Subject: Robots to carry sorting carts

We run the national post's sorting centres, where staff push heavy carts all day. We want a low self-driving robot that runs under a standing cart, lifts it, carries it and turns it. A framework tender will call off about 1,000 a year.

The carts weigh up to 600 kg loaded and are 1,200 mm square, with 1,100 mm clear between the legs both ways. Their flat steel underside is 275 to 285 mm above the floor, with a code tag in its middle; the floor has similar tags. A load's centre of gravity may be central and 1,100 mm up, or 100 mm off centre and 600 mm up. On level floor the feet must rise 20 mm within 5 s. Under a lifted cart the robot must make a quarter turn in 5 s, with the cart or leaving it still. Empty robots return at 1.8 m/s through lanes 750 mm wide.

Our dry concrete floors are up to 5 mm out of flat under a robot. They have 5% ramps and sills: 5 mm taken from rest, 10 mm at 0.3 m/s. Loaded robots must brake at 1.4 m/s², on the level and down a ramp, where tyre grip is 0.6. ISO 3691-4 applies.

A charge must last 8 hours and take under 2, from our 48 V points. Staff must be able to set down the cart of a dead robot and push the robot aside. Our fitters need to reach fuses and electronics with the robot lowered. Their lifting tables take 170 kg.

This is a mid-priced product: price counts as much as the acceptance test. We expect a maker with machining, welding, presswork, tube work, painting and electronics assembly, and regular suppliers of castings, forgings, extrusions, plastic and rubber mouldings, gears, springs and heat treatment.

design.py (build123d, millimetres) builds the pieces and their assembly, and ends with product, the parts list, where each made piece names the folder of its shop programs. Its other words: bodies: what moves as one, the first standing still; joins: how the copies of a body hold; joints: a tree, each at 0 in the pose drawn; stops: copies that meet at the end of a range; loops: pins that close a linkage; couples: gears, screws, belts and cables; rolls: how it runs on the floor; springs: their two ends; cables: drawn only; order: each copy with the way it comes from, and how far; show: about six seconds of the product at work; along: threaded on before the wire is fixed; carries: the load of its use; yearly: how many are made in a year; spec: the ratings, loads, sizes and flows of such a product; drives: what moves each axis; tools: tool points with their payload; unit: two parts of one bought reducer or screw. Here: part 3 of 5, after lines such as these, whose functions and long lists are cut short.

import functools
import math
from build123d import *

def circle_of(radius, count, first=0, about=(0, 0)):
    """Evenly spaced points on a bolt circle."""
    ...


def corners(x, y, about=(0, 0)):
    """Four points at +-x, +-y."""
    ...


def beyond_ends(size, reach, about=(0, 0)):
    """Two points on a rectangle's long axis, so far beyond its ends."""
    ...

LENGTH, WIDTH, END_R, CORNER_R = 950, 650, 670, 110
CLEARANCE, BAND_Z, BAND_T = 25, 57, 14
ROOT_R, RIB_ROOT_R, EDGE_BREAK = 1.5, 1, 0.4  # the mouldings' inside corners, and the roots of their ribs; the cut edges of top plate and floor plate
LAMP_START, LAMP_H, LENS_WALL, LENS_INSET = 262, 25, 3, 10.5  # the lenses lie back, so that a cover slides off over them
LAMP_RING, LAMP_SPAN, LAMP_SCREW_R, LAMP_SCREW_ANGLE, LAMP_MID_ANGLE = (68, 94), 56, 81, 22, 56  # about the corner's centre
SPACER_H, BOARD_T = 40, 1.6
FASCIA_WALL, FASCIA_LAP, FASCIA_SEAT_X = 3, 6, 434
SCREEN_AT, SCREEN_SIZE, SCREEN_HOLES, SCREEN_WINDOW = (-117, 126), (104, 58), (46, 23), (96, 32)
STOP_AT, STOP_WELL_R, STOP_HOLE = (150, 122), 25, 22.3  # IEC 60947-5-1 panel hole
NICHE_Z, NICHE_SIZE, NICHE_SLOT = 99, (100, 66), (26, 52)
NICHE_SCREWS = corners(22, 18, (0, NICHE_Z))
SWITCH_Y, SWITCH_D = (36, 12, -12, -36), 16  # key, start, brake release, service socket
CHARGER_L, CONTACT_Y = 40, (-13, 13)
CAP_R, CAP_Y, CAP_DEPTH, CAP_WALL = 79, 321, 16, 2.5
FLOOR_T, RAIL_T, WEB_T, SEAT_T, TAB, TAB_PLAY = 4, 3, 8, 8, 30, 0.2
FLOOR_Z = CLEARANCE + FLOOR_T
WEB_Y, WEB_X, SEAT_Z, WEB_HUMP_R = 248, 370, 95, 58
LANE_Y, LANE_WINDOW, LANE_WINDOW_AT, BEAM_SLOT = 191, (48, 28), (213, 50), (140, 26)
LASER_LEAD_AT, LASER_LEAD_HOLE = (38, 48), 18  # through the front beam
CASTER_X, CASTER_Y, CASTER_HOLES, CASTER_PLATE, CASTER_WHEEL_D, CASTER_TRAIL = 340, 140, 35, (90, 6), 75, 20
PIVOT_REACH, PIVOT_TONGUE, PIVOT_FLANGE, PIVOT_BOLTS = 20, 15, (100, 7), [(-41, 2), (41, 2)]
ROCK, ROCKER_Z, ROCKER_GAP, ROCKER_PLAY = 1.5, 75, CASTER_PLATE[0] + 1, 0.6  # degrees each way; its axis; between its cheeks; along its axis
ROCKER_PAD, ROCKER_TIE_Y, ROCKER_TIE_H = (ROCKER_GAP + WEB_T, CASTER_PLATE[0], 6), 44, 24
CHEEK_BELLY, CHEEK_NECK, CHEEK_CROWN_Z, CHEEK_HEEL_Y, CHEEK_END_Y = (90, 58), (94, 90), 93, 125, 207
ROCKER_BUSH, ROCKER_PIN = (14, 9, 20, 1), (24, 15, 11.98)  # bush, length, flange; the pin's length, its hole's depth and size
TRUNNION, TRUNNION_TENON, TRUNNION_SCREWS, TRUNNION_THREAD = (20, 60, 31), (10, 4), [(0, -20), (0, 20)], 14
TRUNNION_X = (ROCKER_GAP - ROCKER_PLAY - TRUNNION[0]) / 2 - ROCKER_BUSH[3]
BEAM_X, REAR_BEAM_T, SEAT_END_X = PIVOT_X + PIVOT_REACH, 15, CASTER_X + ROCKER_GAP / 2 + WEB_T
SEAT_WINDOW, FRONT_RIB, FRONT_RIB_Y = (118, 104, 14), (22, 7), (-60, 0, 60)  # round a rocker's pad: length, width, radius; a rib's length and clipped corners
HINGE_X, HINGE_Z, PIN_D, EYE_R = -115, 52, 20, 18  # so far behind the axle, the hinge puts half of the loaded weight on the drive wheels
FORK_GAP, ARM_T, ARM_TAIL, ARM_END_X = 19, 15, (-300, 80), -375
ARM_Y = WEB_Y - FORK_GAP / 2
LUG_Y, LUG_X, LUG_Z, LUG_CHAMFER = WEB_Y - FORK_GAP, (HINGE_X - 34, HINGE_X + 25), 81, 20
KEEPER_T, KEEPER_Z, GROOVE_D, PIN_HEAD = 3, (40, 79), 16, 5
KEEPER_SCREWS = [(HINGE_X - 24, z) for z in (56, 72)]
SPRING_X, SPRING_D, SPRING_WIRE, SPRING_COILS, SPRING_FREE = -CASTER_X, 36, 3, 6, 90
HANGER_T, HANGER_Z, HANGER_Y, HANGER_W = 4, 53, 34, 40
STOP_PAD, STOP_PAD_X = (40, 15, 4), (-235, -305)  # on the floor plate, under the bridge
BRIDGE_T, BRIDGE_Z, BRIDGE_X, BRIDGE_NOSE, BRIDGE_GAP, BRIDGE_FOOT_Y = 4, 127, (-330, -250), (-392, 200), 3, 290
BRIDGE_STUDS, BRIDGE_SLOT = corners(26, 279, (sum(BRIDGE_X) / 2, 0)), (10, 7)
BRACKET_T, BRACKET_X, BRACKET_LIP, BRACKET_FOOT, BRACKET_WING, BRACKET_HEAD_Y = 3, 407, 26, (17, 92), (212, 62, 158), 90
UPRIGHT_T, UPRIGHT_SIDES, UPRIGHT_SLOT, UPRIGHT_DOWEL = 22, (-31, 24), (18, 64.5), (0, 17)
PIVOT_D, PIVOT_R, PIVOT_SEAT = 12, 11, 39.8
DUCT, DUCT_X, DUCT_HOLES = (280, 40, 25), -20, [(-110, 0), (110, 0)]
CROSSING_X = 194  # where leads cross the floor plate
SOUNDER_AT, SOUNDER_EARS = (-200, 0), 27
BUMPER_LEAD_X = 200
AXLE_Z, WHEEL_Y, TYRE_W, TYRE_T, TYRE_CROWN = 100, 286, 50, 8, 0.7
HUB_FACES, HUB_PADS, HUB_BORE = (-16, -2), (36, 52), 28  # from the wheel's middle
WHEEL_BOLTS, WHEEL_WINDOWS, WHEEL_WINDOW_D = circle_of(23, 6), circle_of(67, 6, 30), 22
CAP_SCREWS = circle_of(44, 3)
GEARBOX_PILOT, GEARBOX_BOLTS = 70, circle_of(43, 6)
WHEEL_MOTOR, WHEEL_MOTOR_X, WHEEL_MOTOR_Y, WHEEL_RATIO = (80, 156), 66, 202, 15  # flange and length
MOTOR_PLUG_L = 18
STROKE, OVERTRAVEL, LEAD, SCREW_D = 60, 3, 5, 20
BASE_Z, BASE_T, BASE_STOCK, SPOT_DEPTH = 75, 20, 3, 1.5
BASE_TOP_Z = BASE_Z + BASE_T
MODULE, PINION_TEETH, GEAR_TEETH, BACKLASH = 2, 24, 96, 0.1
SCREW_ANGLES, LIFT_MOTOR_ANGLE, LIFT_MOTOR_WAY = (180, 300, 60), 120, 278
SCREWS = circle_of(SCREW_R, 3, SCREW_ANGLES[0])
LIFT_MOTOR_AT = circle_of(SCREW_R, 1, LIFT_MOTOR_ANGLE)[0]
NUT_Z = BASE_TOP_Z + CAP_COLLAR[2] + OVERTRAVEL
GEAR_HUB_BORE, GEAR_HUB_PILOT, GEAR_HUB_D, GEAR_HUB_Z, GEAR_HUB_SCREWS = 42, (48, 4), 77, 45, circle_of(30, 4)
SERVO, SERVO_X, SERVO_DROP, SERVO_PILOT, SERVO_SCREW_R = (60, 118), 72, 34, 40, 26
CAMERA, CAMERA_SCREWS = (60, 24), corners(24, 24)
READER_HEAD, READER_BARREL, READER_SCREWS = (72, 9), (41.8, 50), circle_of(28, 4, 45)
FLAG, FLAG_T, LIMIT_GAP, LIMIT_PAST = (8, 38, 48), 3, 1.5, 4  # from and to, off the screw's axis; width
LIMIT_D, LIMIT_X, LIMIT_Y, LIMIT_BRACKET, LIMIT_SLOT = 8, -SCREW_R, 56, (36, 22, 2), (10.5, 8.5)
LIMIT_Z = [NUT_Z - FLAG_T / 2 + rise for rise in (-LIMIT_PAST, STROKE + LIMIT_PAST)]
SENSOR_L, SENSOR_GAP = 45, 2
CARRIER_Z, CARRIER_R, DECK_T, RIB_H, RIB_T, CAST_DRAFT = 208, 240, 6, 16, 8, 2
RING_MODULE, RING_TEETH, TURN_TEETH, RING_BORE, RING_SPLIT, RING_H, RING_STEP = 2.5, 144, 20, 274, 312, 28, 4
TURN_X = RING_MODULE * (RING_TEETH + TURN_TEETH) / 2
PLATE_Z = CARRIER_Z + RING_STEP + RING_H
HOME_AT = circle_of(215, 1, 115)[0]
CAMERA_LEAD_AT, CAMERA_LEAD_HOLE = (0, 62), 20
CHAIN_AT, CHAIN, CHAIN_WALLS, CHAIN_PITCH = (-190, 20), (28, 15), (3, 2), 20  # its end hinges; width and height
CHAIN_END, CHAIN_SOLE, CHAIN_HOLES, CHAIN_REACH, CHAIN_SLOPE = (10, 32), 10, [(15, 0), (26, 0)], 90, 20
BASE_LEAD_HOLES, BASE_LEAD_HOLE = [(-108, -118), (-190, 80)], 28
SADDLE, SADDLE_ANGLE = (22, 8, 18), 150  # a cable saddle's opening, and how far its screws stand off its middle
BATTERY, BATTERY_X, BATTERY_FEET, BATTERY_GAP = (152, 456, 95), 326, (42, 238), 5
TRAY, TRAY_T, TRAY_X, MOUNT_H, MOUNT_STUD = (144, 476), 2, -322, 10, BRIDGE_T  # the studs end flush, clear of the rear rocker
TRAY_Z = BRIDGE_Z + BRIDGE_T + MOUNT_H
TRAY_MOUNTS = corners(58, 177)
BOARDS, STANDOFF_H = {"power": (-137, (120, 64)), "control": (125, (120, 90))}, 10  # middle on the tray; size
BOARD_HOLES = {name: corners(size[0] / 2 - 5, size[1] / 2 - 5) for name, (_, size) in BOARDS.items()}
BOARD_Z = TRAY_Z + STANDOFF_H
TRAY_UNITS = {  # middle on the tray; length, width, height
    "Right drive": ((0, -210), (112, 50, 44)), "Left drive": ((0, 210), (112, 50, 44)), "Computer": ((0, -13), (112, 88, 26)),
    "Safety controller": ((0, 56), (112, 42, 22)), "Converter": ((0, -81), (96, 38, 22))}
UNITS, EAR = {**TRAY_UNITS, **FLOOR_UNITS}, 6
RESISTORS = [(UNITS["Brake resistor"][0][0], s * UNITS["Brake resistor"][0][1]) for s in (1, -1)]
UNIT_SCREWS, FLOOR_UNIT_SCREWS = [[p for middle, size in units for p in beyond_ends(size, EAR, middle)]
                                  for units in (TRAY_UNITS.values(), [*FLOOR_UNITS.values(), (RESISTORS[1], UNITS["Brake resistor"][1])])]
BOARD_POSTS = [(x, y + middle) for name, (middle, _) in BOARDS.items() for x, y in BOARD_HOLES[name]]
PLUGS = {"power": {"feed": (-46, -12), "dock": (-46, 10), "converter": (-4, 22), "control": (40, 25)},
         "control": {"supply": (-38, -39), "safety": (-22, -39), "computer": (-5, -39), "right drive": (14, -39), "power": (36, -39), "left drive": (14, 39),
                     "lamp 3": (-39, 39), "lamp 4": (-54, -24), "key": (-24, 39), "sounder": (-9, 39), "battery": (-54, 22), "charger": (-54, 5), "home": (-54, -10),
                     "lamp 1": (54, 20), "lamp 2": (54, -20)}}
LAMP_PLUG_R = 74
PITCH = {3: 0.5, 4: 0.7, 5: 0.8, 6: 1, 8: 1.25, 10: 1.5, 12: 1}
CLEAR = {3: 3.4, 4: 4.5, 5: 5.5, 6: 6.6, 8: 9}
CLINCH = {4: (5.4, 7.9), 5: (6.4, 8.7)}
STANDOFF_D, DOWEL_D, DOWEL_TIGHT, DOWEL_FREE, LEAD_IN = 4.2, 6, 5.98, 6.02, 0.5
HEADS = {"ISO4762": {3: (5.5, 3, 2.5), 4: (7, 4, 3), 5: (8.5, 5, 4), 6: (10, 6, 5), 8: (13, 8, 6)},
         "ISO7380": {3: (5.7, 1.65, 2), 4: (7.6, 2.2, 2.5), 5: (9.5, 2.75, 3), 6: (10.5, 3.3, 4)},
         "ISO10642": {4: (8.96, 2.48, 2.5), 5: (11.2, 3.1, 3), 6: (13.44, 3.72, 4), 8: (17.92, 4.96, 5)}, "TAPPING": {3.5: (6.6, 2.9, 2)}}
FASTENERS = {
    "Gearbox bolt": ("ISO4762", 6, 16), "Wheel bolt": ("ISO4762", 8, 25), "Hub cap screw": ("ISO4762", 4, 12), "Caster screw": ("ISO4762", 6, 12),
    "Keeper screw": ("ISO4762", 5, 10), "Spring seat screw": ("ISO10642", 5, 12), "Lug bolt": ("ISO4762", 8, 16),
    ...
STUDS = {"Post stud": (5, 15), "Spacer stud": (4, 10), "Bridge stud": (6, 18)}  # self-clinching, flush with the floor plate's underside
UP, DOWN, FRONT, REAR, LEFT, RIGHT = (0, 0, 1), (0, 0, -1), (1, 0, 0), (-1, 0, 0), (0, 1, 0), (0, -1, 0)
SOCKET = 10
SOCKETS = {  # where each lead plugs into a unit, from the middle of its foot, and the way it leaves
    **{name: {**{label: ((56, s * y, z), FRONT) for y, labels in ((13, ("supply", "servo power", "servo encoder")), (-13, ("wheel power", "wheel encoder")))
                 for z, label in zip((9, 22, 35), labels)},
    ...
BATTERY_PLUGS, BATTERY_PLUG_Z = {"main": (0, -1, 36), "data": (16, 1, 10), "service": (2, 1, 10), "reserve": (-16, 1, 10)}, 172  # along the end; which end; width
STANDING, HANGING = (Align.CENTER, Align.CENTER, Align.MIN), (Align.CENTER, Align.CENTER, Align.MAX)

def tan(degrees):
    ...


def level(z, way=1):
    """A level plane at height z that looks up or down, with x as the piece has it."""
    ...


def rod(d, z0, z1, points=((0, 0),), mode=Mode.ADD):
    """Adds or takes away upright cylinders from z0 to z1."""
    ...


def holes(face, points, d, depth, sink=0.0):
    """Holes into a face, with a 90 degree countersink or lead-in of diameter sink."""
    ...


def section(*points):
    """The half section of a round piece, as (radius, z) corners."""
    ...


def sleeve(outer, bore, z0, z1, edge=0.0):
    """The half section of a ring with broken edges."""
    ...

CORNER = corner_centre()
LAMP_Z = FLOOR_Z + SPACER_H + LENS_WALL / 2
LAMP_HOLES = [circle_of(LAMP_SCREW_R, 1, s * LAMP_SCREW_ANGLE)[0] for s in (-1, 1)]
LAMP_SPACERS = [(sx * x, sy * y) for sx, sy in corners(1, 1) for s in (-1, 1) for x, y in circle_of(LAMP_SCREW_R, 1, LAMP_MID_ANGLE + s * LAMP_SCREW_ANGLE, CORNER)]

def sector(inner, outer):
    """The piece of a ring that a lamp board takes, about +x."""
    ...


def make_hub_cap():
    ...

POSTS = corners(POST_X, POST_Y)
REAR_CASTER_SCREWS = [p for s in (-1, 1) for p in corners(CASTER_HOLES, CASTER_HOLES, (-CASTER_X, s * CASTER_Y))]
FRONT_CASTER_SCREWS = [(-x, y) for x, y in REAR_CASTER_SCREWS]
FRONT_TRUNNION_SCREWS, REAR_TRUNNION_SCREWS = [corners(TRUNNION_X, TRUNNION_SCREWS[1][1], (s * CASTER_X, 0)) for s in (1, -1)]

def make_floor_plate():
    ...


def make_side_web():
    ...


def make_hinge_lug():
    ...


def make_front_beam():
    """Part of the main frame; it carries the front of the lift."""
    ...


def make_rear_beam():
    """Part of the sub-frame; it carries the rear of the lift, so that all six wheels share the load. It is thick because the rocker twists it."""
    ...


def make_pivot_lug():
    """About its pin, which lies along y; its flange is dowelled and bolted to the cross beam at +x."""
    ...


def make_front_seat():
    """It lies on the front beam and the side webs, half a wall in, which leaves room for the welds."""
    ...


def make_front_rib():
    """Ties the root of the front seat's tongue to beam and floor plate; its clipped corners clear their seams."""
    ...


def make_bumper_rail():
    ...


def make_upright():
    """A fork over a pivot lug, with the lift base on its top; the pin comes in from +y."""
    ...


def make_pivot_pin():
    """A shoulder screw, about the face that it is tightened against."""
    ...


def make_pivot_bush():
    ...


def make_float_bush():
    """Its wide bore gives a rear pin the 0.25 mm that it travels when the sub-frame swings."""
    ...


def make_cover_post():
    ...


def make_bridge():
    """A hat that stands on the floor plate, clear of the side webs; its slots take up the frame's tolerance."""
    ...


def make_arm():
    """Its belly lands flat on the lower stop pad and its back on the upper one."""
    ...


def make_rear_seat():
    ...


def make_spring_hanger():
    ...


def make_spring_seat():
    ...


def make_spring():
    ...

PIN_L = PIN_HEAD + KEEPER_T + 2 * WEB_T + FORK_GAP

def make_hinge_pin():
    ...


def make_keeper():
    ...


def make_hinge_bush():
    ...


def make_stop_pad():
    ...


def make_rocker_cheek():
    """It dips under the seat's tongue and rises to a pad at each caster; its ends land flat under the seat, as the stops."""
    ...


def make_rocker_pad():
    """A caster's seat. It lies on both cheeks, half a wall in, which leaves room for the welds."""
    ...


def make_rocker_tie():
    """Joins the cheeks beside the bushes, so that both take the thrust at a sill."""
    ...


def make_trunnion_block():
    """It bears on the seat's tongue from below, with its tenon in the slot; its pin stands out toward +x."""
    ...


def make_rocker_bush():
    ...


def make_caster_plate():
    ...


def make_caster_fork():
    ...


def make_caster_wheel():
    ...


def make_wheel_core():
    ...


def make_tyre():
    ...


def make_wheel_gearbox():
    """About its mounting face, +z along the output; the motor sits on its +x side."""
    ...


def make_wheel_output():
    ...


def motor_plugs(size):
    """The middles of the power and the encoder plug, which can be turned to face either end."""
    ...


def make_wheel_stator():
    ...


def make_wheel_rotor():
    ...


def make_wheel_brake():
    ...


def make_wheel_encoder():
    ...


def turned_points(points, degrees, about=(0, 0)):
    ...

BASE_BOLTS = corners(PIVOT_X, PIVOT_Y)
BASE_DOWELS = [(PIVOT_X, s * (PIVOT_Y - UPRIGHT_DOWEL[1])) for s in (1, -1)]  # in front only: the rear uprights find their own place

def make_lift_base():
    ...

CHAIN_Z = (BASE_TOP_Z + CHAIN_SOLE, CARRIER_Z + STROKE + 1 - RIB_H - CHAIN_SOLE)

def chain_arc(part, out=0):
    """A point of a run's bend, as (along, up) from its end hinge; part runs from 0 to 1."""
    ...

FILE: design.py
def chain_eye(x, z, angle, outer):
    """A hinge of the chain, whose link leaves at an angle: the cheeks' outer halves with the holes, or their inner halves with the pins."""
    half, r, wall = CHAIN[0] / 2, CHAIN[1] / 2, CHAIN_WALLS[0]
    side, middle = Plane.XZ.location * Pos(x, z) * Rot(0, 0, angle), half - wall / 2 + (1 if outer else -1) * (wall / 4 + 0.05)
    with BuildPart() as eye:
        with Locations(side * Pos(0, 0, middle), side * Pos(0, 0, -middle)):
            Cylinder(r, wall / 2 - 0.1)
            Box(r + 3, r, wall / 2 - 0.1, align=(Align.MIN, Align.CENTER, Align.CENTER))
        with Locations(side * Pos(0, 0, half - wall / 2), side * Pos(0, 0, wall / 2 - half)):
            Cylinder(2.6 if outer else 2.5, wall, mode=Mode.SUBTRACT if outer else Mode.ADD)
    with Locations(side):
        Cylinder(r + 1, CHAIN[0], mode=Mode.SUBTRACT)
    add(eye.part)


@functools.cache
def chain_run(lower):
    (width, height), (cheek, bar) = CHAIN, CHAIN_WALLS
    with BuildLine(Plane.XZ) as middle:
        Line((0, 0), chain_arc(0))
        ThreePointArc(chain_arc(0), chain_arc(0.5), chain_arc(1))
    path = middle.wire()
    with BuildPart() as run:
        with BuildSketch(Plane(origin=path @ 0, x_dir=LEFT, z_dir=path % 0)):
            Rectangle(width, height)
            Rectangle(width - 2 * cheek, height - 2 * bar, mode=Mode.SUBTRACT)
        sweep(path=path)
        links = round(path.length / CHAIN_PITCH)
        with Locations(*[Plane(origin=path @ (k / links), x_dir=LEFT, z_dir=path % (k / links)) for k in range(links + 1)]):
            Box(width - 2 * cheek, 2 * height, CHAIN_PITCH / 2, mode=Mode.SUBTRACT)
        chain_eye(0, 0, CHAIN_SLOPE, not lower)
        chain_eye(*chain_arc(1), -90, lower)
    return run.part


@functools.cache
def chain_end(lower):
    """Its narrowed opening grips the four leads."""
    (width, height), (cheek, bar), (start, end) = CHAIN, CHAIN_WALLS, CHAIN_END
    with BuildPart() as bracket:
        Box(end, width, height, align=(Align.MIN, Align.CENTER, Align.CENTER))
        with Locations((start, 0, 0)):
            Box(end - start, width, CHAIN_SOLE, align=(Align.MIN, Align.CENTER, Align.MAX))
        Box(2 * end, width - 2 * cheek, height - 2 * bar - 3, mode=Mode.SUBTRACT)
        Box(2 * start, width - 2 * cheek, height, mode=Mode.SUBTRACT)
        chain_eye(0, 0, 0, lower)
        holes(level(-CHAIN_SOLE, -1), CHAIN_HOLES, 4, CHAIN_SOLE)
    return bracket.part


# ================================================================ Electrics

@functools.cache
def make_tray():
    with BuildPart() as tray:
        with BuildSketch():
            RectangleRounded(*TRAY, 6)
        extrude(amount=TRAY_T)
        top = level(TRAY_T)
        holes(top, TRAY_MOUNTS, CLEAR[4], TRAY_T)
        holes(top, UNIT_SCREWS, CLINCH[4][0], TRAY_T)
        holes(top, BOARD_POSTS, STANDOFF_D, TRAY_T)
    return tray.part

def board(name):
    with BuildPart() as bare:
        with BuildSketch():
            RectangleRounded(*BOARDS[name][1], 3)
        extrude(amount=BOARD_T)
        holes(level(BOARD_T), BOARD_HOLES[name], 3.2, BOARD_T)
    return bare.part


@functools.cache
def make_power_board():
    return board("power")


@functools.cache
def make_control_board():
    return board("control")


@functools.cache
def make_lamp_board():
    with BuildPart() as bare:
        extrude(sector(*LAMP_RING), amount=BOARD_T, dir=UP)
        holes(level(BOARD_T), LAMP_HOLES, 4.3, BOARD_T)
    return bare.part


@functools.cache
def make_switch_panel():
    """Sits in the rear fascia where the front one has the screen."""
    with BuildPart() as panel:
        with BuildSketch():
            RectangleRounded(*(side + 1 - 2 * ROOT_R for side in SCREEN_SIZE), 4)  # the flat of the recess
        extrude(amount=FASCIA_WALL)
        holes(level(FASCIA_WALL), corners(*SCREEN_HOLES), 3, FASCIA_WALL)
        holes(level(FASCIA_WALL), [(y, 0) for y in SWITCH_Y], SWITCH_D + 0.2, FASCIA_WALL)
    return panel.part


@functools.cache
def unit(name, fins=0):
    """A bought unit: a case with two ears and its sockets or covered studs."""
    length, width, height = UNITS[name][1]
    with BuildPart() as case:
        with BuildSketch():
            RectangleRounded(length, width, 3)
        extrude(amount=height)
        with BuildSketch():
            RectangleRounded(max(length, width) + 2 * EAR + 10, 16, 3, rotation=0 if length > width else 90)
        extrude(amount=2)
        holes(level(2), beyond_ends((length, width), EAR), CLEAR[4], 2)
        for k in range(fins):
            with Locations((0, (k - (fins - 1) / 2) * 7, height)):
                Box(length - 16, 4, 6, align=HANGING, mode=Mode.SUBTRACT)
        with Locations(*[place for place, _ in SOCKETS[name].values()]):
            Box(SOCKET, SOCKET, SOCKET)
    return case.part


@functools.cache
def make_battery():
    """It stands on two feet, clear of the front rocker, and has a grip in each end."""
    depth, length, height = BATTERY
    with BuildPart() as battery:
        with BuildSketch(level(1)):
            RectangleRounded(depth, length, 6)
        extrude(amount=height - 1)
        fillet(battery.faces().sort_by(Axis.Z)[-1].edges(), 3)
        Box(depth, 2 * CHEEK_END_Y, BATTERY_GAP, align=STANDING, mode=Mode.SUBTRACT)
        with BuildSketch():
            with Locations((0, BATTERY_FEET[1] - 9), (0, 9 - BATTERY_FEET[1])):
                RectangleRounded(2 * BATTERY_FEET[0] + 24, 40, 6)
        extrude(amount=3)
        holes(level(3), corners(*BATTERY_FEET), CLEAR[6], 3)
        with Locations((0, length / 2, 35), (0, -length / 2, 35)):
            Box(100, 40, 26, mode=Mode.SUBTRACT)
        for x, side, width in BATTERY_PLUGS.values():
            with Locations((x, side * length / 2, BATTERY_PLUG_Z - SEAT_Z - SEAT_T)):
                Box(width, 2 * SOCKET, 14)
    return battery.part


@functools.cache
def make_code_reader():
    """Sealed, with a flush window 36 over the floor and a slanting ring light; it sees 120 mm of floor. It is wiped and changed from below."""
    (d, t), (barrel, length) = READER_HEAD, READER_BARREL
    with BuildPart() as reader:
        revolve(sleeve(d, 0, -t, 0, 1), Axis.Z)
        revolve(sleeve(barrel, 0, -1, length, LEAD_IN), Axis.Z)
        rod(SOCKET, length, length + SOCKET / 2)
        revolve(sleeve(barrel + 2, barrel, -t, 0.5 - t), Axis.Z, mode=Mode.SUBTRACT)
        holes(level(-t, -1), READER_SCREWS, CLEAR[4], t)
        holes(level(-t, -1), READER_SCREWS, 8, t / 2)
    return reader.part


@functools.cache
def make_camera():
    """Looks along +z; its lens and ring light lie back from the face."""
    side, height = CAMERA
    with BuildPart() as camera:
        with BuildSketch():
            RectangleRounded(side, side, 5)
        extrude(amount=height / 2, both=True)
        revolve(sleeve(40, 18, height / 2 - 3, height / 2), Axis.Z, mode=Mode.SUBTRACT)
        rod(12, height / 2 - 2, height / 2, mode=Mode.SUBTRACT)
        holes(level(height / 2), CAMERA_SCREWS, CLEAR[4], height)
        with Locations((0, side / 2, 0)):
            Box(14, 12, 10)
    return camera.part


# What sits in a fascia is drawn on its seat at z = 0, with +z outward and +y up.

NICHE_HOLES = [(y, z - NICHE_Z) for y, z in NICHE_SCREWS]


@functools.cache
def make_laser():
    with BuildPart() as laser:
        with Locations((0, -30, 0)):
            Box(58, 26, 52, align=(Align.CENTER, Align.MIN, Align.MIN))
        fillet(laser.edges().filter_by(Axis.Y).group_by(Axis.Z)[-1], 14)
        Box(58, 56, 10, align=STANDING)
        with Locations(Plane.XZ.offset(4) * Pos(0, 28, 0)):
            Cone(20, 23, 30, align=HANGING)
        holes(level(0, -1), NICHE_HOLES, 4, 9)
    return laser.part


@functools.cache
def make_charging_block():
    with BuildPart() as block:
        with BuildSketch():
            RectangleRounded(92, 58, 8)
        extrude(amount=CHARGER_L)
        chamfer(block.faces().sort_by(Axis.Z)[-1].edges(), 3)
        with Locations(*[(0, y, CHARGER_L - 2) for y in CONTACT_Y]):
            add(make_charging_contact(), mode=Mode.SUBTRACT)
        holes(level(0, -1), NICHE_HOLES, 4, 9)
    return block.part


@functools.cache
def make_charging_contact():
    with BuildPart() as contact:
        with BuildSketch():
            RectangleRounded(76, 16, 3)
        extrude(amount=4)
        Box(78, 20, 3, align=HANGING)
    return contact.part


@functools.cache
def make_screen():
    with BuildPart() as screen:
        with BuildSketch():
            RectangleRounded(*SCREEN_SIZE, 4)
        extrude(amount=7)
        fillet(screen.faces().sort_by(Axis.Z)[0].edges(), ROOT_R)
        with Locations((0, 0, 7)):
            Box(SCREEN_SIZE[0] - 10, SCREEN_SIZE[1] - 8, 0.5, align=HANGING, mode=Mode.SUBTRACT)
        Box(SCREEN_WINDOW[0] - 6, SCREEN_WINDOW[1] - 6, 14, align=HANGING)
        holes(level(0, -1), corners(*SCREEN_HOLES), 3, 5)
    return screen.part


@functools.cache
def make_stop_button():
    with BuildPart() as button:
        revolve(section((0, -14), (11, -14), (11, 0), (15, 0), (15, 8), (8, 8), (8, 12), (19, 12), (20, 13), (20, 18), (16, 21), (0, 23)), Axis.Z)
    return button.part


@functools.cache
def make_stop_block():
    with BuildPart() as block:
        rod(32, -28, -FASCIA_WALL)
        holes(level(-FASCIA_WALL), [(0, 0)], 22, 13)
    return block.part


@functools.cache
def panel_part(kind):
    """A switch or socket for the rear panel."""
    r = SWITCH_D / 2
    with BuildPart() as part:
        revolve(section((0, -20), (r - 1, -20), (r - 1, -11), (r, -11), (r, 0), (r + 2, 0), (r + 1.5, 2), (r - 1.5, 2), (r - 1.5, 3), (0, 3)), Axis.Z)
        with Locations((0, 0, 3)):
            if kind == "key":
                Box(2.5, 9, 6, align=HANGING, mode=Mode.SUBTRACT)
            if kind == "knob":
                Box(4, 12, 8, align=STANDING)
        if kind == "socket":
            holes(level(3), [(-3, 0), (3, 0)], 2.5, 8)
    return part.part


@functools.cache
def make_switch_nut():
    with BuildPart() as ring:
        revolve(sleeve(SWITCH_D + 5, SWITCH_D, 0, 4), Axis.Z)
    return ring.part


@functools.cache
def proximity_switch(m):
    """Its face is at z = 0 and looks along +z."""
    with BuildPart() as switch:
        rod(m, 6 - SENSOR_L, 0)
        rod(0.75 * m, -SENSOR_L, 0)
    return switch.part


@functools.cache
def make_sounder():
    with BuildPart() as sounder:
        revolve(sleeve(40, 0, 0, 24, 2), Axis.Z)
        with BuildSketch():
            SlotOverall(2 * SOUNDER_EARS + 12, 12)
        extrude(amount=2)
        holes(level(0, -1), [(0, 0)], 16, 6)
        holes(level(2), [(-SOUNDER_EARS, 0), (SOUNDER_EARS, 0)], CLEAR[4], 2)
    return sounder.part


# ================================================================ Standard parts

@functools.cache
def screw(name):
    """A screw about the middle of the face that bears on the work; a countersunk one about the top of its head."""
    standard, m, length = FASTENERS[name]
    head, high, key = HEADS[standard][m]
    r, tip = m / 2, 0.1 * m
    shapes = {"ISO4762": [(r, 0), (head / 2, 0), (head / 2, 0.9 * high), (head / 2 - tip, high), (0, high)],
              "ISO10642": [(r, -high), (head / 2, 0), (0, 0)]}
    dome = [(r, 0), (head / 2, 0), (head / 2, 0.15 * high), (0.42 * head, 0.55 * high), (0.25 * head, high), (0, high)]
    top = 0 if standard == "ISO10642" else high
    with BuildPart() as part:
        revolve(section((0, -length), (r - tip, -length), (r, tip - length), *shapes.get(standard, dome)), Axis.Z)
        with BuildSketch(level(top)):
            RegularPolygon(key / 2, 6, major_radius=False)
        extrude(amount=-0.55 * high, mode=Mode.SUBTRACT)
    return part.part


@functools.cache
def nut(m, flats, thick):
    with BuildPart() as part:
        with BuildSketch():
            RegularPolygon(flats / 2, 6, major_radius=False)
            Circle(m / 2, mode=Mode.SUBTRACT)
        extrude(amount=thick)
    return part.part


@functools.cache
def clinch_nut(m):
    with BuildPart() as part:
        rod(CLINCH[m][1], 0, 2)
        rod(CLINCH[m][0], -0.9, 0)
        rod(m, -1, 2, mode=Mode.SUBTRACT)
    return part.part


@functools.cache
def make_standoff():
    with BuildPart() as part:
        revolve(sleeve(STANDOFF_D, 3, 0, STANDOFF_H), Axis.Z)
    return part.part


@functools.cache
def dowel(length, d=DOWEL_D):
    with BuildPart() as part:
        revolve(sleeve(d, 0, 0, length, d / 10), Axis.Z)
    return part.part


@functools.cache
def make_diamond_pin():
    """Stands opposite a round dowel. Its head bears on two lands of 1 mm, so that the pitch of the holes may be 0.15 off."""
    with BuildPart() as pin:
        revolve(sleeve(DOWEL_D - 0.03, 0, 7, 16, 0.6), Axis.Z)
        with BuildSketch():
            Polygon((-4, 0), (0, -2), (4, 0), (0, 2), align=None)
        extrude(amount=16, mode=Mode.INTERSECT)
        revolve(sleeve(DOWEL_D, 0, 0, 8, 0.6), Axis.Z)
    return pin.part


@functools.cache
def stud(name):
    m, length = STUDS[name]
    with BuildPart() as part:
        revolve(section((0, 0), (m / 2, 0), (m / 2, length - 0.1 * m), (0.4 * m, length), (0, length)), Axis.Z)
    return part.part


@functools.cache
def make_bridge_washer():
    with BuildPart() as part:
        revolve(sleeve(12, 6.4, 0, 1.6), Axis.Z)
    return part.part


@functools.cache
def make_cable_saddle():
    width, height, ear = SADDLE
    with BuildPart() as saddle:
        Box(width + 4, 12, height + 2, align=STANDING)
        with BuildSketch():
            SlotCenterToCenter(2 * ear, 12)
        extrude(amount=2)
        Box(width, 12, height, align=STANDING, mode=Mode.SUBTRACT)
        holes(level(2), [(-ear, 0), (ear, 0)], CLEAR[4], 2)
    return saddle.part


@functools.cache
def make_lamp_spacer():
    with BuildPart() as part:
        with BuildSketch():
            RegularPolygon(3.5, 6, major_radius=False)
        extrude(amount=SPACER_H)
        for end in (level(0, -1), level(SPACER_H)):
            holes(end, [(0, 0)], 4, 8)
    return part.part


@functools.cache
def make_tray_mount():
    with BuildPart() as part:
        rod(15, 0, MOUNT_H)
        rod(4, -MOUNT_STUD, 0)
        holes(level(MOUNT_H), [(0, 0)], 4, 5)
    return part.part


@functools.cache
def make_cable_duct():
    length, width, height = DUCT
    with BuildPart() as duct:
        Box(*DUCT, align=STANDING)
        with Locations((0, 0, 2)):
            Box(length, width - 3, height - 3.5, align=STANDING, mode=Mode.SUBTRACT)
        with Locations((0, 0, height)):
            Box(length, width - 12, 2, align=HANGING, mode=Mode.SUBTRACT)
        with Locations((0, 0, 8)), GridLocations(12.5, 0, int(length / 12.5) - 1, 1):
            Box(4, width, height, align=STANDING, mode=Mode.SUBTRACT)
        holes(level(2), DUCT_HOLES, CLEAR[4], 2)
    return duct.part


@functools.cache
def make_grommet():
    with BuildPart() as grommet:
        for d, z0, z1 in ((CAMERA_LEAD_HOLE + 4, 0, 2), (CAMERA_LEAD_HOLE, -DECK_T, 0), (CAMERA_LEAD_HOLE + 2, -DECK_T - 2, -DECK_T)):
            revolve(sleeve(d, CAMERA_LEAD_HOLE - 6, z0, z1), Axis.Z)
    return grommet.part


# ================================================================ Harness

def lead(d, finish, *points):
    """A cable along straight runs between corners, rounded to its bending radius. A corner that is not on the frame ends in the name of its body, or at a hinge of both."""
    corners_, bodies = [Vector(p[:3]) for p in points], [p[3:] or ("frame",) for p in points]
    ways = [(b - a).normalized() for a, b in zip(corners_, corners_[1:])]
    through = [(bodies[0][0], corners_[0], ways[0])]
    for corner, body, before, after in zip(corners_[1:], bodies[1:], ways, ways[1:]):
        reach = max(3.3 * d * tan(before.get_angle(after) / 2), d)
        through += [(body[0], corner - before * reach, before), (body[-1], corner + after * reach, after)]
    through.append((bodies[-1][0], corners_[-1], ways[-1]))
    kept = [p for p, q in zip(through, through[1:]) if (q[1] - p[1]).dot(p[2]) > 1] + through[-1:]
    return {"d": d, "finish": finish, "through": [[body, [round(v, 1) for v in p], [round(v, 3) for v in way]] for body, p, way in kept]}


def pair(d, first, last, *points):
    """A red and a black core side by side; first and last point from the middle of each plug to its plus pole."""
    shifts = [Vector(first)] * 2 + [(Vector(first) + Vector(last)).normalized()] * (len(points) - 4) + [Vector(last)] * 2
    return [lead(d, finish, *[tuple(Vector(p) + shift * s * 0.52 * d) for p, shift in zip(points, shifts)]) for s, finish in ((1, "red rubber"), (-1, "black rubber"))]


def socket(name, label, to, middle=None):
    """The mouth of a unit's socket, and a corner in front of it at the x, y or z given by to."""
    (x, y), (place, way) = middle or UNITS[name][0], SOCKETS[name][label]
    foot = Vector(TRAY_X + x, y, TRAY_Z + TRAY_T) if name in TRAY_UNITS else Vector(x, y, FLOOR_Z)
    mouth = tuple(foot + Vector(place) + Vector(way) * (SOCKET / 2))
    return [mouth, tuple(to if along else v for v, along in zip(mouth, way))]


def plug(name, label, z):
    """A plug on a board, and a corner over it at height z."""
    x, y = PLUGS[name][label][0] + TRAY_X, PLUGS[name][label][1] + BOARDS[name][0]
    return [(x, y, BOARD_Z + BOARD_T), (x, y, z)]


def battery_plug(label, y, aside=0):
    """A plug in the battery's end, and a corner in front of it."""
    x, side, _ = BATTERY_PLUGS[label]
    return [(BATTERY_X + x + aside, side * out, BATTERY_PLUG_Z) for out in (BATTERY[1] / 2 + SOCKET, y)]


def motor_plug_out(place, size, k, clear, *body, aside=0):
    """The mouth of a motor's plug, and a corner so far toward the flange, or away from it; aside is a lead's place across the plug."""
    mouth = math.copysign(MOTOR_PLUG_L / 2, clear)
    return [(*(place * Pos(motor_plugs(size)[k]) * Pos(0, aside, out)).position, *body) for out in (mouth, mouth + clear)]


def duct(side, column, row):
    """The corners before and behind a duct, for a lead in one of its six columns and three rows."""
    return [(DUCT_X + s * (DUCT[0] / 2 + 10), side * (LANE_Y - 15 + 6 * column), FLOOR_Z + 7.5 + 6.5 * row) for s in (1, -1)]


def riser(before, x, y, z):
    """From the last of some corners on to a place by the tray, and up."""
    return [*before, (x, y, before[-1][2]), (x, y, z)]


def chained(aside):
    """From the carrier's saddle through the drag chain, and in a slack bow down to the floor plate; aside is the lead's place across the chain."""
    x, y = CHAIN_AT[0] - aside, CHAIN_AT[1]
    bend = [chain_arc(0.25, 1), chain_arc(0.75, 1)]
    return [*[(*p, CARRIER_Z + STROKE - RIB_H - 3, "carrier") for p in turned_points([(116, -aside), (176, -aside)], SADDLE_ANGLE)], (x, 67, CHAIN_Z[1], "carrier"),
            (x, y, CHAIN_Z[1], "carrier", "upper chain"), *[(x, y - along, CHAIN_Z[1] - up, "upper chain") for along, up in bend],
            *[(x, y - along, CHAIN_Z[0] + up, "lower chain") for along, up in bend[::-1]], (x, y, CHAIN_Z[0], "lower chain", "platform"),
            (x, BASE_LEAD_HOLES[1][1], CHAIN_Z[0], "platform"), (x, BASE_LEAD_HOLES[1][1], 36), (x - 4, 140, 36)]


def into(points):
    return points[::-1]


def harness():
    power, signal, feedback, safe, plus, minus = (f"{colour} rubber" for colour in ("orange", "grey", "green", "yellow", "red", "black"))
    low, mid, high, under, behind = 184, 190, 196, TRAY_Z - MOUNT_H / 2, -401  # lanes: three over the tray, one under it, one behind it
    over_motor = AXLE_Z + WHEEL_MOTOR[0] / 2 + 7
    control, safety = functools.partial(plug, "control"), lambda label, z: into(socket("Safety controller", label, z))
    niche_x, block_x, rail_y, band_z = BRACKET_X + BRACKET_T + FASCIA_WALL, FASCIA_SEAT_X - 17, WIDTH / 2 - BAND_T, (CLEARANCE + BAND_Z) / 2
    lamp = lambda sx, sy, z: [(sx * x, sy * y, h) for x, y in circle_of(LAMP_PLUG_R, 1, LAMP_MID_ANGLE, CORNER) for h in (LAMP_Z + LENS_WALL / 2 + BOARD_T, z)]
    panel = lambda k, aside=0, up=0, back=behind: [(x, aside - SCREEN_AT[0] - SWITCH_Y[k], SCREEN_AT[1] + up) for x in (-block_x, back)]
    over = lambda points, z: [*points, (*points[-1][:2], z)]
    stop = lambda end, aside, z: [(end * (block_x + aside), end * STOP_AT[0], h) for h in (STOP_AT[1] - end * 16, z)]  # the front button's leads leave downward, the rear one's upward
    niche = lambda end, y, z: [(end * x, y, z) for x in (niche_x, niche_x - 17)]
    laser = lambda side: [(niche_x, side * 6, 84), *over([(niche_x - 14.5, side * 6, 84)], 44), *[(x, side * LASER_LEAD_AT[0], LASER_LEAD_AT[1]) for x in (CASTER_X, BEAM_X - 6)]]  # under the front rocker
    corner = lambda side, y, z: [(block_x, side * (y - 22), z), (405, side * y, z)]  # round a front caster
    window = lambda side, y, z: [(BEAM_X - 12, side * y, z)]
    saddle = lambda aside, *places: [(CROSSING_X + aside, y, FLOOR_Z + 3.5) for y in places]
    hole = lambda dx, dy, z, foot: [(BASE_LEAD_HOLES[0][0] + dx, BASE_LEAD_HOLES[0][1] + dy, *h) for h in ((z, "platform"), (foot,))]
    limit = lambda k: [(LIMIT_X, y, LIMIT_Z[k], "platform") for y in [-FLAG[1] - LIMIT_GAP - SENSOR_L, -98]]
    leads = []
    for side, hand, place, resistor in zip((1, -1), ("left", "right"), WHEEL_MOTORS, RESISTORS):
        name = f"{hand.title()} drive"
        for k, aside, d, finish, x, y, end in (
                (0, 0, 8, power, -84, 199, [(-232, side * 223, 49), *into(socket(name, "wheel power", -232))]),
                (1, -3, 5, feedback, -70, 182, [(-220, side * 223, 50), *into(socket(name, "wheel encoder", -220))]),
                (1, 3, 4, safe, -60, 189, [(-208, side * 212, 50), (-208, side * 212, high), (-262, side * 120, high), *safety(f"{hand} encoder", high)])):
            start = motor_plug_out(place, WHEEL_MOTOR, k, 30 + 25 * k, aside=aside)
            leads.append(lead(d, finish, *start, (0, start[0][1], over_motor), *over([(x, side * y, over_motor)], end[0][2]), (-172, side * y, end[0][2]), *end))
        leads.append(lead(6, power, *socket("Brake resistor", "lead", 158, resistor), (-228, side * 295, 158), *into(socket(name, "resistor", side * 270))))
        leads += pair(2.4, FRONT, FRONT, *socket("Converter", f"{hand} drive", mid), (TRAY_X + 8, side * 125, mid), *into(socket(name, "24 V", side * 160)))
    return leads + [
        # battery, contactor, fuse box and drives
        lead(8.5, plus, *battery_plug("main", 277, 5), *into(socket("Contactor", "in", 112))),
        lead(8.5, minus, *battery_plug("main", 295, -5), *into(socket("Fuse box", "minus", BATTERY_PLUG_Z))),
        lead(8.5, plus, *socket("Contactor", "out", 146), *into(socket("Fuse box", "main", 146))),
        lead(5.5, plus, *socket("Contactor", "tap", 158), *into(socket("Fuse box", "tap", 158))),
        *pair(5.5, REAR, LEFT, *socket("Fuse box", "right drive", -197), *duct(-1, 3.5, 1)[1:], (-238, -197, 43), *into(socket("Right drive", "supply", -238))),
        *pair(5.5, REAR, RIGHT, *socket("Fuse box", "left drive", -190), *saddle(-5, -140, 130), (CROSSING_X - 5, 188, 43), *duct(1, 2, 1)[1:], (-238, 197, 43), *into(socket("Left drive", "supply", -238))),
        lead(6, power, *socket("Fuse box", "board", -178), *riser(duct(-1, 0.3, 1)[1:], -233, -182, high), (-262, -160, high), *into(plug("power", "feed", high))),
        # charging
        lead(4.5, plus, *[(x + 2.3, y, z) for x, y, z in socket("Fuse box", "charge", -190)], *saddle(3, -150, -54), *into(socket("Charge contactor", "battery", -39))),
        lead(4.5, plus, *socket("Charge contactor", "dock", -36), *saddle(8, -56, -140), (CROSSING_X + 8, -176, 36.5), *riser(duct(-1, 0, 0)[1:], -233, -166, under), (-300, -130, under), (behind, -110, under),
             *into(niche(-1, -6, 100))),
        lead(4.5, minus, *[(x - 2.3, y, z) for x, y, z in socket("Fuse box", "charge", -182)], *riser(duct(-1, 1, 0), -226, -165, under), (-300, -124, under), (behind, -104, under), *into(niche(-1, 6, 104))),
        lead(3, plus, *niche(-1, 0, 118), (behind, -30, low), (behind, -100, low), *into(plug("power", "dock", low))),
        lead(4, signal, *socket("Charge contactor", "coil", 37), *saddle(3, 52, 140), (CROSSING_X + 3, 176, 36.5), *riser(duct(1, 0, 0)[1:], -222, 173, low), *into(control("charger", low))),
        lead(5, power, *over(battery_plug("service", 272), 60), (BATTERY_X + 2, 230, 60), *window(1, 230, 58), *riser(duct(1, 4.5, 1), -233, 166, under), (-300, 153, under), (behind + 6, 153, under), *into(panel(3, 0, 3, behind - 6))),
        lead(4, signal, *battery_plug("reserve", 283), *into(socket("Reserve battery", "in", 130))),
        # brake release, in series: reserve battery, front stop button, key switch, rear stop button, release switch
        lead(4, signal, *socket("Reserve battery", "out", 228), *into(corner(1, 228, 54)), *into(stop(1, -3, 54))),
        lead(4, signal, *stop(1, 2, 48), *corner(1, 226, 48), *window(1, 222, 50), *riser(duct(1, 0, 1), -226, 165, under), (-300, 84, under), (behind + 12, 84, under), *into(panel(0, 3, 3))),
        lead(4, signal, *over(panel(0, -3, 3), 170), (behind, -110, 170), *into(stop(-1, -3, 170))),
        lead(4, signal, *stop(-1, 2, 175), (behind, -110, 175), *into(over(panel(2, -4, 3), 175))),
        lead(4, signal, *panel(2, 4, 3), (behind, 150, 170), *into(socket("Left drive", "release", behind))),
        lead(4, signal, *panel(2, -4, -3), (behind, 110, 162), (behind, -160, 162), *into(socket("Right drive", "release", behind))),
        lead(4, safe, *over(panel(2, 1, -2), high), *safety("release", high)),
        # lift
        lead(6, power, *motor_plug_out(LIFT_MOTOR, SERVO, 0, -52, "platform"), *hole(4, -5, 129, 44), (-140, -160, 44), (-186, -160, 52), (-226, -197, 62), *into(socket("Right drive", "servo power", -226))),
        lead(5, feedback, *motor_plug_out(LIFT_MOTOR, SERVO, 1, -24, "platform"), *hole(5, 4, 120, 34), (-136, -164, 34), (-180, -165, 52), (-214, -197, 66), *into(socket("Right drive", "servo encoder", -214))),
        lead(3, signal, *limit(0), *hole(-6, 5, 106, 40), (-140, -142, 40), *riser([(-190, -150, 40)], -208, -168, 180), *into(socket("Right drive", "lower limit", -160))),
        lead(3, signal, *limit(1), *hole(-8, -2, 170, 46), (-140, -146, 46), *riser([(-186, -152, 46)], -200, -168, low), (-262, -152, low), *into(socket("Right drive", "upper limit", -152))),
        lead(4, signal, *[(0, 0, z, "platform") for z in (GEAR_HUB_Z + READER_BARREL[1] + SOCKET / 2, 118)], (12, -60, 104, "platform"), (12, -126, 104, "platform"), (-80, -134, 112, "platform"), *hole(-3, -8, 112, 36),
             (-142, -152, 34), *riser([(-192, -156, 34)], -218, -165, mid), *into(socket("Computer", "floor camera", mid))),
        # carrier, through the drag chain
        lead(6, power, *motor_plug_out(TURN_MOTOR, SERVO, 0, -40, "carrier"), (-30, 30, CARRIER_Z + STROKE - 22, "carrier"), *chained(-7), (-196, 176, 56), (-226, 197, 62), *into(socket("Left drive", "servo power", -226))),
        lead(5, feedback, *motor_plug_out(TURN_MOTOR, SERVO, 1, -14, "carrier"), (-40, 40, CARRIER_Z + STROKE - 20, "carrier"), *chained(-1), (-196, 170, 64), (-214, 197, 76), *into(socket("Left drive", "servo encoder", -214))),
        lead(4, signal, *[(0, y, CARRIER_Z + STROKE + CAMERA[1] / 2, "carrier") for y in (CAMERA[0] / 2 + 6, CAMERA_LEAD_AT[1])], (*CAMERA_LEAD_AT, CARRIER_Z + STROKE - 22, "carrier"), *riser(chained(4), -206, 166, high),
             (-258, 90, high), *into(socket("Computer", "load camera", high))),
        lead(3, signal, *[(*HOME_AT, z, "carrier") for z in (HOME_Z + STROKE - SENSOR_L, CARRIER_Z + STROKE - 29)], (-70, 90, CARRIER_Z + STROKE - 24, "carrier"), (-76, 53, CARRIER_Z + STROKE - 20, "carrier"),
             *riser(chained(8), -213, 164, mid), *into(control("home", mid))),
        # 24 V
        *pair(3, FRONT, FRONT, *plug("power", "converter", low), *into(socket("Converter", "in", low))),
        *pair(3, FRONT, FRONT, *socket("Converter", "computer", mid), *into(socket("Computer", "supply", mid))),
        *pair(3, FRONT, FRONT, *socket("Converter", "safety", low), *safety("supply", low)),
        *pair(2.4, FRONT, FRONT, *socket("Converter", "control", high), *into(control("supply", high))),
        # stop circuit
        lead(4, safe, *laser(1), *saddle(8, 50, 140), (CROSSING_X + 8, 182, 36.5), *riser(duct(1, 1, 0)[1:], -228, 173, high), *safety("laser", high)),
        lead(4, safe, *stop(1, 7, 42), *corner(1, 226, 42), *window(1, 218, 43), *riser(duct(1, 3, 0), -222, 181, mid), *safety("front stop", mid)),
        lead(4, safe, *stop(-1, 7, low), (behind, -110, low), *safety("rear stop", low)),
        lead(4, safe, (BUMPER_LEAD_X, rail_y, band_z), (BUMPER_LEAD_X, 295, band_z), (BUMPER_LEAD_X, 270, 54), (BUMPER_LEAD_X, 236, 54), (180, 212, 36.5), *riser(duct(1, 5, 0), -228, 183, mid), *safety("front bumper", mid)),
        lead(4, safe, (-BUMPER_LEAD_X, -rail_y, band_z), (-BUMPER_LEAD_X, -290, band_z), (-BUMPER_LEAD_X, -290, 130), (-BUMPER_LEAD_X, -215, high), (-250, -150, high), *safety("rear bumper", high)),
        lead(4, safe, *socket("Contactor", "coil", -218), *window(-1, 218, 43), *riser(duct(-1, 3, 0), -228, -173, high), *safety("contactor", high)),
        lead(4, safe, *over(panel(1), mid), *safety("start", mid)),
        lead(5, safe, *socket("Right drive", "stop", -160), (TRAY_X - 12, -120, high), *safety("right drive", high)),
        lead(5, safe, *socket("Left drive", "stop", 168), (TRAY_X - 12, 140, mid), *safety("left drive", mid)),
        # signals
        lead(4, signal, *laser(-1), (205, -52, 60), (140, -60, 36.5), (140, -188, 36.5), *riser(duct(-1, 2, 0)[1:], -222, -173, high), *into(socket("Computer", "laser", high))),
        lead(4, signal, *[(FASCIA_SEAT_X - 10, SCREEN_AT[0], z) for z in (SCREEN_AT[1] - SCREEN_WINDOW[1] / 2 + 3, 44)], *corner(-1, 226, 44), *window(-1, 226, 43), *riser(duct(-1, 5, 0), -220, -182, mid),
             *into(socket("Computer", "screen", mid))),
        lead(3, signal, *panel(0, 0, -3), (behind, 92, low), *into(control("key", low))),
        lead(4, signal, *over(battery_plug("data", 268), 52), (BATTERY_X + 12, 240, 52), *window(1, 228, 52), *riser(duct(1, 2, 0), -234, 173, low), *into(control("battery", low))),
        lead(3, signal, *lamp(-1, 1, 176), (behind, 245, 176), (behind, 175, 176), *into(control("lamp 3", 176))),
        lead(3, signal, *lamp(-1, -1, 180), (behind, -245, 180), (behind, 70, 180), *into(control("lamp 4", 180))),
        *[lead(3, signal, *lamp(1, s, 90), (345, s * 264, 90), (345, s * 264, 59), (345, s * 236, 59), *window(s, 222, 58), *riser(duct(s, 4, 0), -234, y, z), *into(control(label, z)))
          for s, y, z, label in ((1, 182, low, "lamp 1"), (-1, -173, mid, "lamp 2"))],
        lead(4, signal, *riser([(SOUNDER_AT[0], SOUNDER_AT[1] + 20, 41), (SOUNDER_AT[0], 40, 41), (-210, 70, 32), (-210, 140, 32)], -219, 165, high), *into(control("sounder", high))),
        lead(3, signal, *control("left drive", high), (TRAY_X + 14, 130, high), *into(socket("Left drive", "bus", 130))),
        lead(3, signal, *control("right drive", mid), (TRAY_X - 28, -120, mid), *into(socket("Right drive", "bus", -160))),
        lead(4, signal, *control("power", high), *into(plug("power", "control", high))),
        lead(3, signal, *control("computer", mid), *into(socket("Computer", "control", mid))),
        lead(3, signal, *control("safety", low), (TRAY_X - 2, 62, low), (TRAY_X - 12, 36, low), (TRAY_X - 30, 42, low), *safety("control", low)),
    ]


# ================================================================ Places

def at(x, y, z, way=UP):
    """A place whose +z points along way."""
    return Location(Plane(origin=(x, y, z), x_dir=LEFT if way in (FRONT, REAR) else FRONT, z_dir=way))


def on(z, points, way=UP):
    return [at(x, y, z, way) for x, y in points]


def lengthwise(y):
    """A plate on edge along the body, from y toward the right."""
    return at(0, y, 0, RIGHT)


ENDS = [Rot(0, 0, 0), Rot(0, 0, 180)]
SIDES = [(1, LEFT), (-1, RIGHT)]
RAISED = Pos(0, 0, STROKE)
WHEELS = [at(0, s * WHEEL_Y, AXLE_Z, way) for s, way in SIDES]
GEARBOXES = [at(0, s * WEB_Y, AXLE_Z, way) for s, way in SIDES]
WHEEL_MOTORS = [Location(Plane(origin=(WHEEL_MOTOR_X, s * WHEEL_MOTOR_Y, AXLE_Z), x_dir=UP, z_dir=REAR)) for s, _ in SIDES]
CASTERS = corners(CASTER_X, CASTER_Y)
FRONT_RIBS = [lengthwise(y + WEB_T / 2) for y in FRONT_RIB_Y]
ROCKERS = [Pos(s * CASTER_X, 0) for s in (1, -1)]
ROCKER_SIDES = [place * end for place in ROCKERS for end in ENDS]
PIVOTS = [Pos(x, y, HINGE_Z) * ENDS[x < 0] for x, y in BASE_BOLTS]
UPRIGHTS = [Pos(x, y) * ENDS[y > 0] for x, y in BASE_BOLTS]
HALF_TOOTH = 180 / PINION_TEETH
SPINDLES = [Pos(x, y) * Rot(0, 0, HALF_TOOTH) for x, y in SCREWS]
STATIONS = [Pos(x, y) * Rot(0, 0, a) for (x, y), a in zip(SCREWS, SCREW_ANGLES)]
LIFT_GEARBOX = Pos(*LIFT_MOTOR_AT, BASE_TOP_Z) * Rot(0, 0, LIFT_MOTOR_WAY) * Rot(180, 0, 0)
LIFT_SHAFT = Pos(*LIFT_MOTOR_AT) * Rot(0, 0, HALF_TOOTH)
TURN_GEARBOX = RAISED * Pos(TURN_X, 0, CARRIER_Z - RIB_H) * ENDS[1]
TURN_SHAFT = RAISED * Pos(TURN_X, 0, CARRIER_Z) * Rot(0, 0, 180 / TURN_TEETH)

LIFT_MOTOR, TURN_MOTOR = [box * Location(Plane(origin=(SERVO_X, 0, -SERVO_DROP), x_dir=side, z_dir=REAR)) for box, side in ((LIFT_GEARBOX, LEFT), (TURN_GEARBOX, RIGHT))]
DECK, PLATE = RAISED * Pos(0, 0, CARRIER_Z), RAISED * Pos(0, 0, PLATE_Z)
HOME_Z = PLATE_Z - HEADS["ISO7380"][6][1] - SENSOR_GAP
NUTS = [RAISED * Pos(x, y, NUT_Z) for x, y in SCREWS]  # all turned alike, as are the keys, so that like screws hold them at one height
CHAIN_ENDS = [Pos(*CHAIN_AT, z) * Rot(0, flip, 0) for z, flip in zip(CHAIN_Z, (0, 180))]
TRAY_AT = Pos(TRAY_X, 0, TRAY_Z)
LAMPS = [end * Pos(0, 0, LAMP_Z) * Rot(flip, 0, 0) for end in ENDS for flip in (0, 180)]
LAMP_BOARDS = [end * Pos(CORNER[0], s * CORNER[1], LAMP_Z + LENS_WALL / 2) * Rot(0, 0, s * LAMP_MID_ANGLE) for end in ENDS for s in (1, -1)]
SCREEN_SEAT, STOP_SEAT = at(FASCIA_SEAT_X, *SCREEN_AT, FRONT), at(FASCIA_SEAT_X, *STOP_AT, FRONT)
NICHE_SEAT = at(BRACKET_X + BRACKET_T + FASCIA_WALL, 0, NICHE_Z, FRONT)
PANEL_SEAT = ENDS[1] * SCREEN_SEAT


# ================================================================ Words for the product sheet

def some(name, count, first=1):
    return [f"{name}-{k}" for k in range(first, first + count)]


def put(copies, way=UP, travel=120, **words):
    return {"put": [copies] if isinstance(copies, str) else copies, **({} if words else {"from": list(way), "travel": travel}), **words}


def group(name, *steps):
    return {"group": name, "steps": list(steps)}


def made(name, material, finish, **words):
    return {name: {"folder": name.lower().replace(" ", "_"), "material": material, "finish": finish, **words}}


def bought(title, parts, **words):
    """The parts of one bought unit, each as name: (finish, grams, threads)."""
    return {name: {"bought": title, "finish": p[0], "grams": p[1], **({"threads": p[2]} if len(p) > 2 else {}), **words} for name, p in parts.items()}


def threads(m, points, z0, z1, male=False, pitch=None):
    return [{"male": male, "d": m, "pitch": pitch or PITCH[m], "from": [x, y, z0], "to": [x, y, z1]} for x, y in points]


def gearmotor(name, title, grams, case_threads, output_threads):
    parts = (("gearbox", "aluminium"), ("gearbox output", "steel"), ("motor stator", "black paint"), ("motor rotor", "steel"), ("motor brake", "black paint"), ("motor encoder", "black plastic"))
    listed = [(case_threads,), (output_threads,), (), (), (), ()]
    return bought(title, {f"{name} {part}": (finish, g, *t) for (part, finish), g, t in zip(parts, grams, listed)})


def motor_copies(name, k=1):
    return [f"{name} {part}-{k}" for part in ("gearbox", "gearbox output", "motor stator", "motor rotor", "motor brake", "motor encoder")]


def rocker_steps(name, k):
    """A rocker is welded and bushed on a bench; from between its cheeks, each trunnion block is put into its bush."""
    ahead, behind = 2 * k - 1, 2 * k
    return group(f"{name} rocker", put(f"Rocker cheek-{behind}"), put(some("Rocker tie", 2, ahead), FRONT), put(f"Rocker cheek-{ahead}", FRONT), put(some("Rocker pad", 2, ahead)),
                 put(f"Rocker bush-{ahead}", REAR, 15), put(f"Rocker bush-{behind}", FRONT, 15),
                 *[step for n, out in ((ahead, FRONT), (behind, REAR)) for step in (
                     group(f"trunnion {n}", put(f"Trunnion block-{n}"), put(f"Rocker pin-{n}", out, 30)), put(f"@trunnion {n}", path=[[-15 * out[0], 0, 0], [0, 0, 60]]))])


def hinge(name, parent, place, axis, **words):
    return {"name": name, "type": "hinge", "on": parent, "moves": name, "at": list(place), "axis": list(axis), **words}


if __name__ == "__main__":
    assembly = Compound(children=[
        Pos(0, 0, CLEARANCE) * make_floor_plate(),  # Floor plate-1
        *[place * stud("Post stud") for place in on(CLEARANCE, POSTS)],  # Post stud
        *[place * stud("Spacer stud") for place in on(CLEARANCE, LAMP_SPACERS)],  # Spacer stud
        *[place * stud("Bridge stud") for place in on(CLEARANCE, BRIDGE_STUDS)],  # Bridge stud
        *[lengthwise(y) * make_side_web() for y in (WEB_Y + WEB_T, -WEB_Y)],  # Side web
        *[lengthwise(y) * make_hinge_lug() for y in (LUG_Y, WEB_T - LUG_Y)],  # Hinge lug
        ENDS[1] * at(-BEAM_X - WEB_T, 0, 0, FRONT) * make_front_beam(),  # Front beam-1
        *[place * make_front_rib() for place in FRONT_RIBS],  # Front rib
        Location() * make_front_seat(),  # Front seat-1
        *[end * make_bumper_rail() for end in ENDS],  # Bumper rail
        *[place * make_pivot_lug() for place in PIVOTS],  # Pivot lug
        *[place * at(PIVOT_REACH - 8, 0, 0, FRONT) * dowel(16) for place in PIVOTS],  # Lug dowel
        *[place * at(PIVOT_REACH - PIVOT_FLANGE[1], y, z, REAR) * screw("Lug bolt") for place in PIVOTS for y, z in PIVOT_BOLTS],  # Lug bolt
        *[place * at(0, s * PIVOT_TONGUE / 2, 0, way) * make_float_bush() for place in PIVOTS[2:] for s, way in SIDES],  # Float bush
        *[place * at(0, s * PIVOT_TONGUE / 2, 0, way) * make_pivot_bush() for place in PIVOTS[:2] for s, way in SIDES],  # Pivot bush
        *[place * make_upright() for place in UPRIGHTS],  # Upright
        *[place * at(0, UPRIGHT_SIDES[1] - PIVOT_SEAT, HINGE_Z, LEFT) * make_pivot_pin() for place in UPRIGHTS],  # Pivot pin
        *[place * dowel(20) for place in on(BASE_Z - 10, BASE_DOWELS)],  # Base dowel
        *[place * make_cover_post() for place in on(FLOOR_Z, POSTS)],  # Cover post
        Location() * make_bridge(),  # Bridge-1
        *[place * make_bridge_washer() for place in on(FLOOR_Z + BRIDGE_T, BRIDGE_STUDS)],  # Bridge washer
        *[place * nut(6, 10, 5.2) for place in on(FLOOR_Z + BRIDGE_T + 1.6, BRIDGE_STUDS)],  # Bridge nut

        at(-BEAM_X - REAR_BEAM_T, 0, 0, FRONT) * make_rear_beam(),  # Rear beam-1
        Location() * make_rear_seat(),  # Rear seat-1
        *[lengthwise(s * ARM_Y + ARM_T / 2) * make_arm() for s, _ in SIDES],  # Arm
        Pos(SPRING_X, 0, HANGER_Z) * make_spring_hanger(),  # Spring hanger-1
        *[at(HINGE_X, s * ARM_Y + f * ARM_T / 2, HINGE_Z, way) * make_hinge_bush() for s, _ in SIDES for f, way in SIDES],  # Hinge bush
        *[at(HINGE_X, s * (WEB_Y + WEB_T - PIN_L), HINGE_Z, way) * make_hinge_pin() for s, way in SIDES],  # Hinge pin
        *[lengthwise(y) * make_keeper() for y in (LUG_Y - WEB_T, WEB_T + KEEPER_T - LUG_Y)],  # Keeper
        *[at(x, -s * (LUG_Y - WEB_T - KEEPER_T), z, way) * screw("Keeper screw") for s, way in SIDES[::-1] for x, z in KEEPER_SCREWS],  # Keeper screw
        *[place * make_spring_seat() for place in (at(SPRING_X, 0, HANGER_Z + HANGER_T), at(SPRING_X, 0, BRIDGE_Z, DOWN))],  # Spring seat
        *[place * screw("Spring seat screw") for place in (at(SPRING_X, 0, HANGER_Z, DOWN), at(SPRING_X, 0, BRIDGE_Z + BRIDGE_T))],  # Spring seat screw
        Pos(SPRING_X, 0, HANGER_Z + HANGER_T) * make_spring(),  # Spring-1
        *[Pos(x, s * ARM_Y, z) * make_stop_pad() for x, z in zip(STOP_PAD_X, (FLOOR_Z, BRIDGE_Z - STOP_PAD[2])) for s, _ in SIDES],  # Stop pad
        *[place * at(ROCKER_GAP / 2, 0, 0, FRONT) * make_rocker_cheek() for place in ROCKER_SIDES],  # Rocker cheek
        *[place * lengthwise(s * ROCKER_TIE_Y + WEB_T / 2) * make_rocker_tie() for place in ROCKERS for s, _ in SIDES],  # Rocker tie
        *[place * make_rocker_pad() for place in on(SEAT_Z, CASTERS)],  # Rocker pad
        *[place * at(ROCKER_GAP / 2, 0, ROCKER_Z, REAR) * make_rocker_bush() for place in ROCKER_SIDES],  # Rocker bush
        *[place * Pos(TRUNNION_X, 0) * make_trunnion_block() for place in ROCKER_SIDES],  # Trunnion block
        *[place * at(TRUNNION_X + TRUNNION[0] / 2 - ROCKER_PIN[1], 0, ROCKER_Z, FRONT) * dowel(ROCKER_PIN[0], PIVOT_D) for place in ROCKER_SIDES],  # Rocker pin
        *[place * screw("Trunnion screw, thread lock") for place in on(SEAT_Z + SEAT_T, FRONT_TRUNNION_SCREWS + REAR_TRUNNION_SCREWS)],  # Trunnion screw, thread lock
        *[place * make_caster_plate() for place in on(0, CASTERS)],  # Caster plate
        *[place * make_caster_fork() for place in on(0, CASTERS)],  # Caster fork
        *[at(x - CASTER_TRAIL, y, CASTER_WHEEL_D / 2, LEFT) * make_caster_wheel() for x, y in CASTERS],  # Caster wheel
        *[place * screw("Caster screw") for place in on(SEAT_Z - CASTER_PLATE[1], FRONT_CASTER_SCREWS + REAR_CASTER_SCREWS, DOWN)],  # Caster screw

        *[place * make_wheel_gearbox() for place in GEARBOXES],  # Wheel gearbox
        *[place * make_wheel_output() for place in GEARBOXES],  # Wheel gearbox output
        *[place * make_wheel_stator() for place in WHEEL_MOTORS],  # Wheel motor stator
        *[place * make_wheel_rotor() for place in WHEEL_MOTORS],  # Wheel motor rotor
        *[place * make_wheel_brake() for place in WHEEL_MOTORS],  # Wheel motor brake
        *[place * make_wheel_encoder() for place in WHEEL_MOTORS],  # Wheel motor encoder
        *[place * Pos(x, y, WEB_T) * screw("Gearbox bolt") for place in GEARBOXES for x, y in GEARBOX_BOLTS],  # Gearbox bolt
        *[place * make_wheel_core() for place in WHEELS],  # Wheel core
        *[place * make_tyre() for place in WHEELS],  # Tyre
        *[place * Pos(x, y, HUB_FACES[1]) * screw("Wheel bolt") for place in WHEELS for x, y in WHEEL_BOLTS],  # Wheel bolt
        *[place * make_hub_cap() for place in WHEELS],  # Hub cap
        *[place * Pos(x, y, HUB_FACES[1] + CAP_WALL) * screw("Hub cap screw") for place in WHEELS for x, y in CAP_SCREWS],  # Hub cap screw

        Location() * make_lift_base(),  # Lift base-1
        *[place * screw("Base bolt") for place in on(BASE_TOP_Z, BASE_BOLTS)],  # Base bolt
